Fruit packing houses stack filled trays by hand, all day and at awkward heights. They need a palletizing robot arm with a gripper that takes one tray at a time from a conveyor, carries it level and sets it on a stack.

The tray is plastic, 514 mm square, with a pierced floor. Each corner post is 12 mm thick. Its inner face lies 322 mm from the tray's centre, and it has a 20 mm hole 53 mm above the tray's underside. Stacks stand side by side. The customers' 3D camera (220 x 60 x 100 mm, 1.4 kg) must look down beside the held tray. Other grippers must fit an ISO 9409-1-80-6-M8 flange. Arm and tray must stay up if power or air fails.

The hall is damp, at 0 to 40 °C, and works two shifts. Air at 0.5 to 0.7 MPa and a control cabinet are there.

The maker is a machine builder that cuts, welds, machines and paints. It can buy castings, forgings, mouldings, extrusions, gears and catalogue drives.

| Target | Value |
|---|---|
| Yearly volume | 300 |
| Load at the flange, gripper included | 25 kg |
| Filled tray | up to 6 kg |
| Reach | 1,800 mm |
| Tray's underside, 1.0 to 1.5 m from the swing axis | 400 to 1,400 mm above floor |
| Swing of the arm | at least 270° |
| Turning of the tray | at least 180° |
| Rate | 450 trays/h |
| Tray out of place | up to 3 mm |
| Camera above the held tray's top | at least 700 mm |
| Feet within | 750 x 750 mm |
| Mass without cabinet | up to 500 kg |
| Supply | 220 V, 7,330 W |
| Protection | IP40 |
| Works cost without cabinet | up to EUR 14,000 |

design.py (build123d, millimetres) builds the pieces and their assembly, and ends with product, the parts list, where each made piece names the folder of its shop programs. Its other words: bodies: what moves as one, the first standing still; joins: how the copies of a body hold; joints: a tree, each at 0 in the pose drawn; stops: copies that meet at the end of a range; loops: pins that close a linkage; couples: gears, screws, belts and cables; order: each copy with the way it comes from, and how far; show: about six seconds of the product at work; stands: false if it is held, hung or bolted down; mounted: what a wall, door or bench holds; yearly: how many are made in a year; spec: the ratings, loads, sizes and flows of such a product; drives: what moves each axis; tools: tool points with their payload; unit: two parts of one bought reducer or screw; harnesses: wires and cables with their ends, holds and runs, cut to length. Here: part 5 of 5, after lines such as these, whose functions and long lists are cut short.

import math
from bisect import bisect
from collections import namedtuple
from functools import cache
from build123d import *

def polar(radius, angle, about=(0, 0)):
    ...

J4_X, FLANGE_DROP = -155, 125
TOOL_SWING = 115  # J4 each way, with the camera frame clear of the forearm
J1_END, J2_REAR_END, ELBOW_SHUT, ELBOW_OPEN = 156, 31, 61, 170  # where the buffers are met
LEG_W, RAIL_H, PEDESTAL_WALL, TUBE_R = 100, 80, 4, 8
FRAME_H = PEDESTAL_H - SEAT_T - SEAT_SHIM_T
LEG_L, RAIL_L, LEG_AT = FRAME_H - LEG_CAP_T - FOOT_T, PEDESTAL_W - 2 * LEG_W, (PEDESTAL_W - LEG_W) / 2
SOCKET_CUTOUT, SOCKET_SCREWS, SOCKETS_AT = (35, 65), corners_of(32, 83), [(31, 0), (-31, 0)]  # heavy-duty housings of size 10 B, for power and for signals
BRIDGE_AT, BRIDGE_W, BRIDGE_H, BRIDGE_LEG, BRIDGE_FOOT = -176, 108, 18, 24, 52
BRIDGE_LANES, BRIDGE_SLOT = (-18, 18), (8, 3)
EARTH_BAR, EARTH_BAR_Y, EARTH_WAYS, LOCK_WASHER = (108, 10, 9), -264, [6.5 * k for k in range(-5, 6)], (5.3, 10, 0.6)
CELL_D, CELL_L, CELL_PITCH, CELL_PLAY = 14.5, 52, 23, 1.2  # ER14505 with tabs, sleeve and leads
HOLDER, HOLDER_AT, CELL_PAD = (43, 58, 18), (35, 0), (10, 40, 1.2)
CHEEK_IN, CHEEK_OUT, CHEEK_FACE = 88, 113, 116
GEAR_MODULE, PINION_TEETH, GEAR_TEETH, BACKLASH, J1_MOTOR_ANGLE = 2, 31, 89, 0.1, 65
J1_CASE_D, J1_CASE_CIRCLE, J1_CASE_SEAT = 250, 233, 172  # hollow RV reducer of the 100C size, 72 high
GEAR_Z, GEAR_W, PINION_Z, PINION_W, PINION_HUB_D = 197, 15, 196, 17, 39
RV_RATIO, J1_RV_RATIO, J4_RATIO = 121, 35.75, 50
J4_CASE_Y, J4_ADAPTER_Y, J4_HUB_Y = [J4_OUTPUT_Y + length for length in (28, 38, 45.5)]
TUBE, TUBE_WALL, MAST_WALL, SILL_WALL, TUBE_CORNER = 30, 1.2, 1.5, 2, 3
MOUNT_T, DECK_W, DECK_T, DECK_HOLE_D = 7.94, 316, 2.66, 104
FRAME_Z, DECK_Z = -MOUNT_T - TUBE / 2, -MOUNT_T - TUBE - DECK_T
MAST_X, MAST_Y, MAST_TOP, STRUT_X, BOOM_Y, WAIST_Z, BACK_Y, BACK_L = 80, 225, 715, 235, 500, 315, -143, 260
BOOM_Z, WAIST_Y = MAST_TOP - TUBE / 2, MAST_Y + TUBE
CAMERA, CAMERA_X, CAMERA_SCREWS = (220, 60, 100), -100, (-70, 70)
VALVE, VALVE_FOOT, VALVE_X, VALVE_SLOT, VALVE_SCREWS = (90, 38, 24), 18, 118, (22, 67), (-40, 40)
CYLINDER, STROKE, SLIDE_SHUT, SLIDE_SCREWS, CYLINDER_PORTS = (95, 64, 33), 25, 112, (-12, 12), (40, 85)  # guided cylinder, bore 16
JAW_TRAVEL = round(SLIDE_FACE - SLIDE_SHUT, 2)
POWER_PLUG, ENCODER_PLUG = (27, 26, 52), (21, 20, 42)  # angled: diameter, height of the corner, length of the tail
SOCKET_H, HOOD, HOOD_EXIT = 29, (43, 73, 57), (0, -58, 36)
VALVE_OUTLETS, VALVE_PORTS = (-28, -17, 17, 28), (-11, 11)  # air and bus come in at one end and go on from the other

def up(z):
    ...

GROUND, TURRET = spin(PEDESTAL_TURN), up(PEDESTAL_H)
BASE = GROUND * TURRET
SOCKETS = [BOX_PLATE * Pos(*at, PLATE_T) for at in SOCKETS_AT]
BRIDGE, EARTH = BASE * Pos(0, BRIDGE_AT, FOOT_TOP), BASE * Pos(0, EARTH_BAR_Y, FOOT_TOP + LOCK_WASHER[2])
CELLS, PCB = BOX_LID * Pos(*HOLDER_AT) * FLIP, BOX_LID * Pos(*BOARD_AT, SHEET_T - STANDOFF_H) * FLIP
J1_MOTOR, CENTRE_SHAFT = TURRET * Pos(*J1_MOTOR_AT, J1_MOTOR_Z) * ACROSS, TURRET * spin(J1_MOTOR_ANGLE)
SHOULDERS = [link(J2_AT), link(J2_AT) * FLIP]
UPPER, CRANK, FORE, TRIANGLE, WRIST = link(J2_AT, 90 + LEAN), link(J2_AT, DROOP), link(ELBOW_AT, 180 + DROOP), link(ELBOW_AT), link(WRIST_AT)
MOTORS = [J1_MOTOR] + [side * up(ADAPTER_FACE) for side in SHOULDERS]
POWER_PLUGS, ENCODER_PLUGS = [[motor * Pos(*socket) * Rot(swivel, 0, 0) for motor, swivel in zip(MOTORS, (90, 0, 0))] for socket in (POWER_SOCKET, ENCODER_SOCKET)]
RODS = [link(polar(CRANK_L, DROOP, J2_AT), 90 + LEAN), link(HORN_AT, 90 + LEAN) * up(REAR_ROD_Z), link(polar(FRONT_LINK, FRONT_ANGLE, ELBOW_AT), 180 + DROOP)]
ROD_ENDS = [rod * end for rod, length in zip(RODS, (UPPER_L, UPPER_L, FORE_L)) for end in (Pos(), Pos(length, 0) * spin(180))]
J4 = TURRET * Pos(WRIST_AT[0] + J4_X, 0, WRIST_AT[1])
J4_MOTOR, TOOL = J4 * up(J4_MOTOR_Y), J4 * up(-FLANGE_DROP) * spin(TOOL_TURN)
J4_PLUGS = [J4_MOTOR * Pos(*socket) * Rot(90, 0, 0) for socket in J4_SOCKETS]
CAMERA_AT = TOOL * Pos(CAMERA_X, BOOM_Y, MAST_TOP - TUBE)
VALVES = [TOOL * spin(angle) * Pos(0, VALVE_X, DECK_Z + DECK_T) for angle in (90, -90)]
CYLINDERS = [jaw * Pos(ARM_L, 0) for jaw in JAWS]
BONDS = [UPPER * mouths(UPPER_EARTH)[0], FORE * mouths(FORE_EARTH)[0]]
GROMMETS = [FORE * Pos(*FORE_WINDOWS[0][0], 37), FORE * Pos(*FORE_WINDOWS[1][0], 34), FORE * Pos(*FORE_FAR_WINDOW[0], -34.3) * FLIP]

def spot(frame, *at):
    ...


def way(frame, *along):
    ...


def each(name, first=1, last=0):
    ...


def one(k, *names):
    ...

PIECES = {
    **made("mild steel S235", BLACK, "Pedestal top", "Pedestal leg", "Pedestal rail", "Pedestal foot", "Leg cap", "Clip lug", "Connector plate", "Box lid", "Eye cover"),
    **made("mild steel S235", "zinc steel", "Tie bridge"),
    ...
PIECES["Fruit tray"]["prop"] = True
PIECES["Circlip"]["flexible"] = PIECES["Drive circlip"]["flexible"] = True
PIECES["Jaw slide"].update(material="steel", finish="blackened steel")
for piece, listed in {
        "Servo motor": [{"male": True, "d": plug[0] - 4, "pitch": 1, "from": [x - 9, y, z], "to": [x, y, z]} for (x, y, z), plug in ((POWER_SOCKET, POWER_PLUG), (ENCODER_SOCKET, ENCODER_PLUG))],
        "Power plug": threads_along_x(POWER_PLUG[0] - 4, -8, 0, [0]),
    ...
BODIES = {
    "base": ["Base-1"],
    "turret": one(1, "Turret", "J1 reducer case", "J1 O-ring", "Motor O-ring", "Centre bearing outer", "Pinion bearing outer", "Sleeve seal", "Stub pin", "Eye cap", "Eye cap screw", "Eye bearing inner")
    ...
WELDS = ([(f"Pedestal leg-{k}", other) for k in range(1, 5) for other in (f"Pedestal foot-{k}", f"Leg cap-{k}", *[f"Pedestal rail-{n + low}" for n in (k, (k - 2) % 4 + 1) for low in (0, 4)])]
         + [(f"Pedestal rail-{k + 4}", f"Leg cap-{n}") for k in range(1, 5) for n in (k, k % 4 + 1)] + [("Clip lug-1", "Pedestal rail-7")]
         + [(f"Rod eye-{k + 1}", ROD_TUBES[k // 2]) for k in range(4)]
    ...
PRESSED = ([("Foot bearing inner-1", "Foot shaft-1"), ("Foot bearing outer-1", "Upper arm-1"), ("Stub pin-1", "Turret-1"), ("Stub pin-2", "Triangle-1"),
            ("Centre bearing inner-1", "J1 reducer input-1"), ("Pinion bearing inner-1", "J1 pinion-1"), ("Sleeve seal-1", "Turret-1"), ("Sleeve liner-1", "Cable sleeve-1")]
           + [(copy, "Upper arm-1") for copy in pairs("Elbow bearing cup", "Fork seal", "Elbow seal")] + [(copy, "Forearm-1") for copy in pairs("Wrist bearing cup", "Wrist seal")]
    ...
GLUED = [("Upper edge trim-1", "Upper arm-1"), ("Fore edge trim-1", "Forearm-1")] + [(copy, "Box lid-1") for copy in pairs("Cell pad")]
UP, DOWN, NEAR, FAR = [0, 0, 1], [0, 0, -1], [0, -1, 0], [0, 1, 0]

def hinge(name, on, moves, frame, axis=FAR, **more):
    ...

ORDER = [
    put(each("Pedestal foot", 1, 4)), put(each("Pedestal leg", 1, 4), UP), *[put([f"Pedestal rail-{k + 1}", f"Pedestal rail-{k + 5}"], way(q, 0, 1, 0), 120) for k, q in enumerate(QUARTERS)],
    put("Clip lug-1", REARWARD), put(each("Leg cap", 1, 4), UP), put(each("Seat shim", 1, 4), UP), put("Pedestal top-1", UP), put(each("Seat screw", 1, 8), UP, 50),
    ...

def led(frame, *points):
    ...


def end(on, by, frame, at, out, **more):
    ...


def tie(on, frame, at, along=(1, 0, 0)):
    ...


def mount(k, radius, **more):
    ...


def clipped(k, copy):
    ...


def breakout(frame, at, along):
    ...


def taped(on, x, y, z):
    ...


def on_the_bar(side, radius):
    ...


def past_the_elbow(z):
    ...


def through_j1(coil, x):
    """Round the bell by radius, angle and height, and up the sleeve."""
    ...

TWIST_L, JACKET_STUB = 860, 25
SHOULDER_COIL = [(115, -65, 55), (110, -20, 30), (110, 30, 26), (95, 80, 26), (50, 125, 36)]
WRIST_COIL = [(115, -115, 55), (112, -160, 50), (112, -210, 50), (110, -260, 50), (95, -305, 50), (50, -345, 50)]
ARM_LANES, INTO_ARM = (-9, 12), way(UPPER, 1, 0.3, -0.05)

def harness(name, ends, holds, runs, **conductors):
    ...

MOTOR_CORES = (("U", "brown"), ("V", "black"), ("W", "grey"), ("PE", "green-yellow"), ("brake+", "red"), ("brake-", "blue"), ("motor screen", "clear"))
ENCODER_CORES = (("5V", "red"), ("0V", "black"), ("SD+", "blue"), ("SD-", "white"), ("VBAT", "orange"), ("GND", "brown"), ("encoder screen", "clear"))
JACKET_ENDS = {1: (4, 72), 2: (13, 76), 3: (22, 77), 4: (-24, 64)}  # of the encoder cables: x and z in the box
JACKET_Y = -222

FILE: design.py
def axes_harness(name, axes, first_hold, holds, runs, ends, wires):
    """Two screened cables to each motor. The encoder cable's jacket ends in the box. The motor cable's ends just under its first hold on the turret,
    and its cores and drain wire pass J1 loose. They go on to the sockets, the earth bar and the battery board."""
    cables, tails = [], []
    x, y, z = holds[first_hold]["at"]
    ends["jackets"] = {"by": "strip", "body": "turret", "at": [x, y, z - JACKET_STUB], "along": UP}
    for nth, k in enumerate(axes):
        mm2, across, amps, plug, by = (2, 10.5, 10, POWER_PLUG, "M23 8") if k < 4 else (0.5, 7.2, 2.8, ENCODER_PLUG, "M17 7")
        motor, places = (f"Servo motor-{k}", (POWER_PLUGS[k - 1], ENCODER_PLUGS[k - 1])) if k < 4 else ("J4 motor-1", J4_PLUGS)
        for n, (job, at) in enumerate(zip(("power", "signal"), SOCKETS)):
            ends[f"{job}{k}"] = end(f"Base socket-{n + 1}", "ferrule", at, (0, 32 - 11 * k, -6), (0, 0, -1), row=way(at, 1, 0, 0), pitch=(5.5, 4)[n])
        ends[f"signal jacket{k}"] = {"by": "strip", **breakout(BASE, (JACKET_ENDS[k][0], JACKET_Y, JACKET_ENDS[k][1]), (0, 1, 0))}
        for job, kind, copy, size, place in zip(("motor", "encoder"), (by, "M17 8"), (f"Power plug-{k}" if k < 4 else "J4 power plug-1", f"Encoder plug-{k}"), (plug, ENCODER_PLUG), places):
            ends[f"{job}{k}"] = end(motor, kind, place, (size[1], 0, -size[2]), (0, 0, -1), drawn=copy, keyed="a label names the axis")
        ends[f"earth{k}"] = earth_ways(*EARTH_WAYS[2 * (k % 4) + 2:][:2])
        ends[f"battery{k}"] = {"board": "Battery board-1", "ref": f"J{k}", "keyed": "all four carry the same supply"}
        for jacket, skip, far, size, build, d, cores, sources, loads in (
                ("jackets", nth * len(MOTOR_CORES), "motor", mm2, "600 V", across, MOTOR_CORES,
                 ("power.1", "power.2", "power.3", "earth.1", "power.4", "power.5", "earth.2"), (amps, amps, amps, 0, 0.8, 0.8, 0)),
                (f"signal jacket{k}", 0, "encoder", 0.14, "twisted pairs", 5, ENCODER_CORES,
                 ("signal.1", "signal.2", "signal.3", "signal.4", "battery.1", "battery.2", "signal.5"), (0.2, 0.2, 0, 0, 0.01, 0.01, 0))):
            listed = [[net if net in ("VBAT", "GND") else f"J{k} {net}", str(skip + pin), str(pin), colour, load] for pin, ((net, colour), load) in enumerate(zip(cores, loads), 1)]
            cables.append({"kind": f"6x{size} screened torsion robot cable, PTFE cores, {build}", "d": d, "from": jacket, "to": f"{far}{k}", "cores": listed})
            wires += [[net, source.replace(".", f"{k}."), f"{jacket}.{pin}", f"{size} mm2 {colour} PTFE flex 600 V", load] for (net, pin, _, colour, load), source in zip(listed, sources)]
        tails += [(via, "") for via in ([f"power{k}", "bridge"], [f"earth{k}", "bridge"], [f"signal{k}", f"signal jacket{k}", "bridge"], [f"battery{k}", f"signal jacket{k}"])]
    return harness(name, ends, holds, runs + tails, after="@connector", wires=wires, cables=cables)


def earth_ways(*xs):
    y, z = EARTH_BAR[1] / 2, EARTH_BAR[2] / 2
    return end("Earth bar-1", "ferrule", EARTH, (sum(xs) / len(xs), y, z), (0, 1, 0), pins={str(pin): spot(EARTH, x, y, z) for pin, x in enumerate(xs, 1)})


def shoulder_harness():
    """It loops round the bell, rises free from the sleeve to the top of the far cheek, and parts outside it."""
    holds = {"bridge": tie("Tie bridge-1", BRIDGE, (BRIDGE_LANES[1], BRIDGE_LEG - 10, BRIDGE_H + 9), (0, 1, 0)), "clip": clipped(3, 1),
             "fork": breakout(TURRET, (-30, 140, 555), (0, 1, 0)), "far": mount(2, 8), "near": mount(1, 8)}
    runs = [([*through_j1(SHOULDER_COIL, -8), *led(TURRET, (-12, 45, 330)), "jackets", "clip", "fork"], "sleeve"),
            (["fork", *led(TURRET, (-45, 195, 470)), "far", *led(TURRET, (-70, 105, 275), (-88, 0, 258), (-70, -105, 275)), "near"], "braid"),
            (["near", "motor2"], ""), (["near", "encoder2"], ""),
            (["fork", *led(TURRET, (-85, 205, 555), (-105, 225, 515)), "motor1"], ""), (["fork", "encoder1"], ""), (["fork", "motor3"], ""), (["fork", "encoder3"], "")]
    return axes_harness("Shoulder", (1, 2, 3), "clip", holds, runs, {}, [])


def wrist_harness():
    radius, lane = 6, ARM_LANES[0]
    ends = {"bonds": earth_ways(*EARTH_WAYS[:2]),
            **{f"bond{k}": end(f"Bonding screw-{k}", "ring M5", place, (0, 0, LOCK_WASHER[2]), out, row=way(place)) for k, place, out in zip((1, 2), BONDS, ((1, 0, 0), (-1, 0, 0)))}}
    holds = {"bridge": tie("Tie bridge-1", BRIDGE, (BRIDGE_LANES[0], BRIDGE_LEG - 10, BRIDGE_H + radius), (0, 1, 0)), "cheek": mount(4, radius), "upper": mount(6, radius + 2, along=INTO_ARM),
             "bar": on_the_bar(-1, radius), "fore": mount(7, radius), "nose": {"by": "Gripping grommet-1", **breakout(GROMMETS[2], (0, 0, -3), (0, 0, 1))}, "wrist": mount(11, radius)}
    runs = [([*through_j1(WRIST_COIL, 10), *led(TURRET, (-16, -50, 300)), "jackets", "cheek"], "sleeve"),
            (["cheek", *led(TURRET, (-20, -70, 480), (-70, -56, 545)), "upper", *led(UPPER, (205, -15, 36), (280, 28, 10)), "bar",
              *past_the_elbow(lane), "fore", *led(FORE, (560, 0, 12)), "nose", *led(FORE, (650, -30, -100)), "wrist"], "braid"),
            (["wrist", "motor4"], ""), (["wrist", "encoder4"], ""), (["bonds", "bridge"], ""), (["upper", "bond1"], ""), (["fore", "bond2"], "")]
    return axes_harness("Wrist", (4,), "cheek", holds, runs, ends, [["PE", f"bonds.{k}", f"bond{k}.1", "1.5 mm2 green-yellow flex"] for k in (1, 2)])


def valve_port(k, side, n, by):
    return end(f"Valve terminal-{k}", by, VALVES[k - 1], (side * VALVE[0] / 2, VALVE_PORTS[n], VALVE_FOOT / 2), (side, 0, 0))


def camera_joint(side, mate):
    """The pair of plugs, on the deck's edge, at which the camera's lead parts from the arm."""
    return end("Deck plate-1", "M12 8", TOOL, (10 - DECK_W / 2, 20, DECK_Z + DECK_T + 8), (0, side, 0), mates=mate)


SUPPLIES = {"air in": "fitting", "bus in": "M8 4", "data in": "M12 8"}


def supply_plugs(side, mate):
    """The pairs of plugs, under the pedestal's upper rail, at which the robot parts from the cabinet's lines."""
    return {name: end("Pedestal rail-7", by, GROUND, (-130, -LEG_AT - 20 * n, FRAME_H - RAIL_H - 8), (side, 0, 0), mates=f"{mate}.{name}") for n, (name, by) in enumerate(SUPPLIES.items())}


def tool_cables(*far):
    cores = [[net, str(n + 1), str(n + 1), colour, 0.3] for n, (net, colour) in enumerate((("24V", "brown"), ("CQ2", "white"), ("0V", "blue"), ("CQ1", "black")))]
    kinds = ({"kind": "black PU hose", "d": 6}, {"kind": "4x0.25 robot cable", "d": 4.5, "cores": cores}, {"kind": "Cat6 robot cable", "d": 5.5, "amps": 0.3})
    return [{**kind, "from": start, "to": finish} for kind, start, finish in zip(kinds, SUPPLIES, far)]


def supply_harness():
    ends = {**supply_plugs(-1, "Tool lines"), "cabinet": {"by": "open", "at": spot(GROUND, -100, -800, 11), "out": way(GROUND, 0, 1, 0)}}
    runs = [*[([name, "fork"], "") for name in SUPPLIES], (["fork", *led(GROUND, (-205, -370, 250), (-140, -520, 50)), "cabinet"], "grey conduit 16")]
    return harness("Tool supply", ends, {"fork": breakout(GROUND, (-214, -305, 520), (0, 0, -1))}, runs, cables=tool_cables(*["cabinet"] * 3))


def tool_harness():
    radius, lane = 6, ARM_LANES[1]
    ends = {**supply_plugs(1, "Tool supply"), "air": valve_port(1, -1, 0, "fitting"), "valves": valve_port(1, -1, 1, "M8 4"), "camera": camera_joint(-1, "Camera.a")}
    holds = {"pedestal": clipped(1, 1), "turret": clipped(2, 2), "cheek": mount(3, radius), "upper": mount(5, radius + 2, along=INTO_ARM), "bar": on_the_bar(1, radius),
             "window": mount(8, radius), "side": mount(9, radius), "nose": mount(10, radius), "wrist": clipped(4, 1), "tool": clipped(5, 2)}
    turn = [(*polar(r, angle), z) for r, angle, z in ((82, -100, 22), (80, -170, 20), (80, -240, 14), (82, -300, 8), (95, -355, 8))]
    runs = [*[([name, "pedestal"], "") for name in SUPPLIES],
            (["pedestal", *led(GROUND, (-60, -430, 860), (-260, -400, 930)), *led(TURRET, (150, -200, 270)), "turret"], "grey conduit 16"),
            (["turret", *led(TURRET, (-80, -100, 308)), "cheek", *led(TURRET, (-40, -70, 470), (-85, -45, 540)), "upper", *led(UPPER, (205, -15, 24), (280, 34, 27)), "bar", *past_the_elbow(lane),
              *led(FORE, (165, -24, 8), (200, -22, 14), (226, -20, 33), (262, -17, 50)), "window", "side", "nose", *led(FORE, (700, 35, 68)), *led(WRIST, (75, -45, 66)), "wrist",
              *led(J4 * up(-FLANGE_DROP), *turn), "tool"], "braid"),
            *[(["tool", name], "") for name in ("air", "valves", "camera")]]
    return harness("Tool lines", ends, holds, runs, after="Frame screw-3", cables=tool_cables("air", "valves", "camera"))


def lead(name, kind, d, start, finish, *via, holds=None, nets=()):
    cores = {"cores": [[net, str(n + 1), str(n + 1), colour, 0.15] for n, (net, colour) in enumerate(zip(nets, ("brown", "blue", "black")))]} if nets else {}
    return harness(name, {"a": start, "b": finish}, holds or {}, [(["a", *via, "b"], "")], cables=[{"kind": kind, "d": d, "from": "a", "to": "b", **cores}])


def gripper_leads():
    over_the_sills = lambda y: led(TOOL, (-MAST_X, y, 4 - MOUNT_T), (MAST_X, y, 4 - MOUNT_T))
    yield lead("Valve air", "black PU hose", 6, valve_port(1, 1, 0, "fitting"), valve_port(2, -1, 0, "fitting"), *over_the_sills(115))
    yield lead("Valve lead", "3x0.25 cable", 4.3, valve_port(1, 1, 1, "M8 3"), valve_port(2, -1, 1, "M8 3"), *over_the_sills(130), nets=("24V", "0V", "CQ2"))
    for k, cylinder in enumerate(CYLINDERS):
        valve, terminal, side = VALVES[k // 2], f"Valve terminal-{k // 2 + 1}", -1 if k % 2 else 1
        for job, outlet, port in zip(("out", "in"), VALVE_OUTLETS[:1:-1], CYLINDER_PORTS):
            yield lead(f"Jaw hose {job} {k + 1}", "black PU hose", 4, end(terminal, "fitting", valve, (side * outlet, 0, -8), (0, 0, -1)),
                       end(f"Jaw cylinder-{k + 1}", "fitting", cylinder, (port, CYLINDER[1] / 2 + 10, 0), (0, 1, 0)))
        yield lead(f"Jaw switch {k + 1}", "2x0.14 cable", 2.8, end(terminal, "M5 3", valve, (side * 6, 0, 0), (0, 0, -1), keyed="each lead reaches only its own side"),
                   end(f"Jaw cylinder-{k + 1}", "lead", cylinder, (10, 16, -side * CYLINDER[2] / 2), (0, 0, -side)), nets=("24V", f"JAW{k + 1}"))


HARNESSES = [
    shoulder_harness(), wrist_harness(), tool_harness(), supply_harness(), *gripper_leads(),
    lead("Camera", "black Cat6 cable", 5.5, camera_joint(1, "Tool lines.camera"), end("Camera-1", "M12 8", CAMERA_AT, (-45, CAMERA[1] / 2, -25), (0, 1, 0), exit=[0, 0, 1]),
         *led(TOOL, (-130, 160, -15)), "mast", *led(TOOL, (-110, 202, 200)), "waist", "top", *led(CAMERA_AT, (-45, 15, 95)),
         holds={"mast": tie("Mast-2", TOOL, (-MAST_X - TUBE / 2 - 3, MAST_Y, 95), (0, 0, 1)), "waist": taped("Waist bar-1", -125, WAIST_Y - TUBE / 2, WAIST_Z),
                "top": taped("Camera-1", CAMERA_X - 45, BOOM_Y - CAMERA[1] / 2, MAST_TOP - TUBE - 20)}),
    *[harness(f"Cell {cell}", {"cell": end(f"Encoder cell-{k + 1}", "lead", CELLS, (side * CELL_PITCH / 2, 8, CELL_D + CELL_PAD[2]), (0, 0, 1)),
                               "board": {"board": "Battery board-1", "ref": ref, "keyed": "either cell may take either socket"}}, {}, [(["cell", "board"], "twisted")], after="Holder screw-1",
              wires=[[f"CELL_{cell}", "cell.1", "board.1", "AWG26 red", 0.01], ["GND", "cell.2", "board.2", "AWG26 black", 0.01]])
      for k, (side, cell, ref) in enumerate(((1, "A", "J5"), (-1, "B", "J6")))],
    harness("Earth", {"socket": end("Base socket-1", "ferrule", SOCKETS[0], (12, 29, -6), (0, 0, -1)), "bar": earth_ways(EARTH_WAYS[-1])},
            {}, [(["socket", "bar"], "")], after="@connector", wires=[["PE", "socket.1", "bar.1", "2.5 mm2 green-yellow"]]),
    *[lead(f"Cabinet {job} cable", f"ready-made screened {job} trunk cable", d, end(f"Base socket-{k + 1}", "heavy-duty", SOCKETS[k] * up(SOCKET_H), HOOD_EXIT, (0, -1, 0), drawn=f"Cabinet plug-{k + 1}", keyed="the inserts differ"),
           {"by": "open", "at": spot(GROUND, x, -800, d / 2), "out": way(GROUND, 0, 1, 0)}, *led(GROUND, (x, -375, 300), (x, -520, 50)))
      for k, ((x, _), job, d) in enumerate(zip(SOCKETS_AT, ("power", "signal"), (20, 14)))],
]

JAW_NAMES = [f"jaw {k}" for k in range(1, 5)]
product = {
    "name": "Four-axis palletizing robot with tray gripper",
    "yearly": 300,
    "pieces": PIECES,
    "bodies": BODIES,
    "joins": [[*pair, "weld"] for pair in WELDS] + [[*pair, "press"] for pair in PRESSED] + [[*pair, "glue"] for pair in GLUED],
    # The joints carry the bare arm's travel. The controller's further limits, in degrees from the axes' zeros: the elbow's inside angle, 90 - J2 + J3,
    # by which J2 and J3 reach some of their ends only together, and J4 while this gripper is on the flange
    "controller_limits": {"elbow": [ELBOW_SHUT, ELBOW_OPEN], "J4 with gripper": [-TOOL_SWING, TOOL_SWING]},
    "joints": [
        hinge("J1", "base", "turret", TURRET * up(J1_CASE_SEAT), UP),
        hinge("J2", "turret", "upper arm", SHOULDERS[0] * up(CHEEK_FACE)),
        hinge("J3", "turret", "crank", SHOULDERS[1] * up(CHEEK_FACE)),
        hinge("elbow", "upper arm", "forearm", FORE),
        hinge("triangle", "upper arm", "triangle", TRIANGLE),
        hinge("drive rod", "crank", "drive rod", RODS[0]),
        hinge("rear rod", "turret", "rear rod", RODS[1]),
        hinge("wrist pivot", "forearm", "wrist", WRIST),
        hinge("front rod", "triangle", "front rod", RODS[2]),
        hinge("J4", "wrist", "gripper", J4 * up(J4_CASE_Y), UP),
        hinge("centre gear", "turret", "centre gear", TURRET * up(GEAR_Z), UP),
        hinge("J1 rotor", "turret", "J1 rotor", J1_MOTOR, UP),
        hinge("J2 rotor", "turret", "J2 rotor", MOTORS[1]),
        hinge("J3 rotor", "turret", "J3 rotor", MOTORS[2]),
        hinge("J4 rotor", "wrist", "J4 rotor", J4_MOTOR, UP),
        *[{"name": name, "type": "slide", "on": "gripper", "moves": name, "at": spot(place), "axis": way(place, 1, 0, 0), "range": [-JAW_TRAVEL, 0]} for name, place in zip(JAW_NAMES, CYLINDERS)],
    ],
    "loops": [{"between": between, "at": spot(place), "axis": FAR} for between, place in zip((["drive rod", "forearm"], ["rear rod", "triangle"], ["front rod", "wrist"]), ROD_ENDS[1::2])],
    "stops": [{"joint": name, "at": at, "between": between} for k, name in enumerate(JAW_NAMES, 1)
              for at, between in ((-JAW_TRAVEL, one(k, "Jaw slide", "Jaw cylinder")), (0, [f"Finger-{k}", "Fruit tray-1"]))],
    "couples": [
        {"follows": "centre gear", "drive": "J1", "ratio": -J1_RV_RATIO, "between": ["J1 reducer input-1", "J1 reducer carrier-1"], "unit": True},
        {"follows": "J1 rotor", "drive": "centre gear", "ratio": -GEAR_TEETH / PINION_TEETH, "between": ["J1 pinion-1", "Centre gear-1"]},
        *[{"follows": f"J{k + 1} rotor", "drive": f"J{k + 1}", "ratio": RV_RATIO, "between": one(k, "Shoulder input gear", "Shoulder reducer carrier"), "unit": True} for k in (1, 2)],
        {"follows": "J4 rotor", "drive": "J4", "ratio": -J4_RATIO, "between": ["Wave generator-1", "J4 reducer output-1"], "unit": True},
    ],

    "drives": [
        *[{"joint": f"J{k}", "by": one(k, "Servo motor", "Servo rotor"), "rated": rated, "peak": peak, "speed": speed, "brake": True}
          for k, rated, peak, speed in ((1, 720, 2150, 175), (2, 850, 2550, 135), (3, 850, 1700, 123))],
        {"joint": "J4", "by": ["J4 motor-1", "J4 rotor-1"], "rated": 33, "peak": 62.3, "speed": 300, "brake": True},
        *[{"joint": name, "by": one(k + 1, "Jaw cylinder", "Jaw slide"), "rated": 100, "peak": 140, "speed": 200} for k, name in enumerate(JAW_NAMES)],
    ],
    "tools": [{"on": "Tool flange-1", "at": spot(TOOL), "payload_kg": 25}],
    "harnesses": HARNESSES,
    "order": ORDER,
    "show": [{"move": {"J2": 8, "J3": 22}, "seconds": 0.8},
             {"move": {"J1": 70, "J2": -12, "J3": 24, "J4": -55}, "seconds": 1.3},
             {"move": {"J2": -42, "J3": 4}, "seconds": 1},
             {"move": dict.fromkeys(JAW_NAMES, -JAW_TRAVEL), "seconds": 0.4},
             {"move": dict.fromkeys(JAW_NAMES, 0), "seconds": 0.4},
             {"move": {"J2": -8, "J3": 20}, "seconds": 0.9},
             {"move": {"J1": 0, "J2": 0, "J3": 0, "J4": 0}, "seconds": 1.3}],
    "stands": False,
    "mounted": each("Pedestal foot", 1, 4),
    "spec": {"grams": 434000, "volts": 220, "watts": 7330, "ip": 40, "mates": [["Tool flange-1", "PCD 80"]]},
}
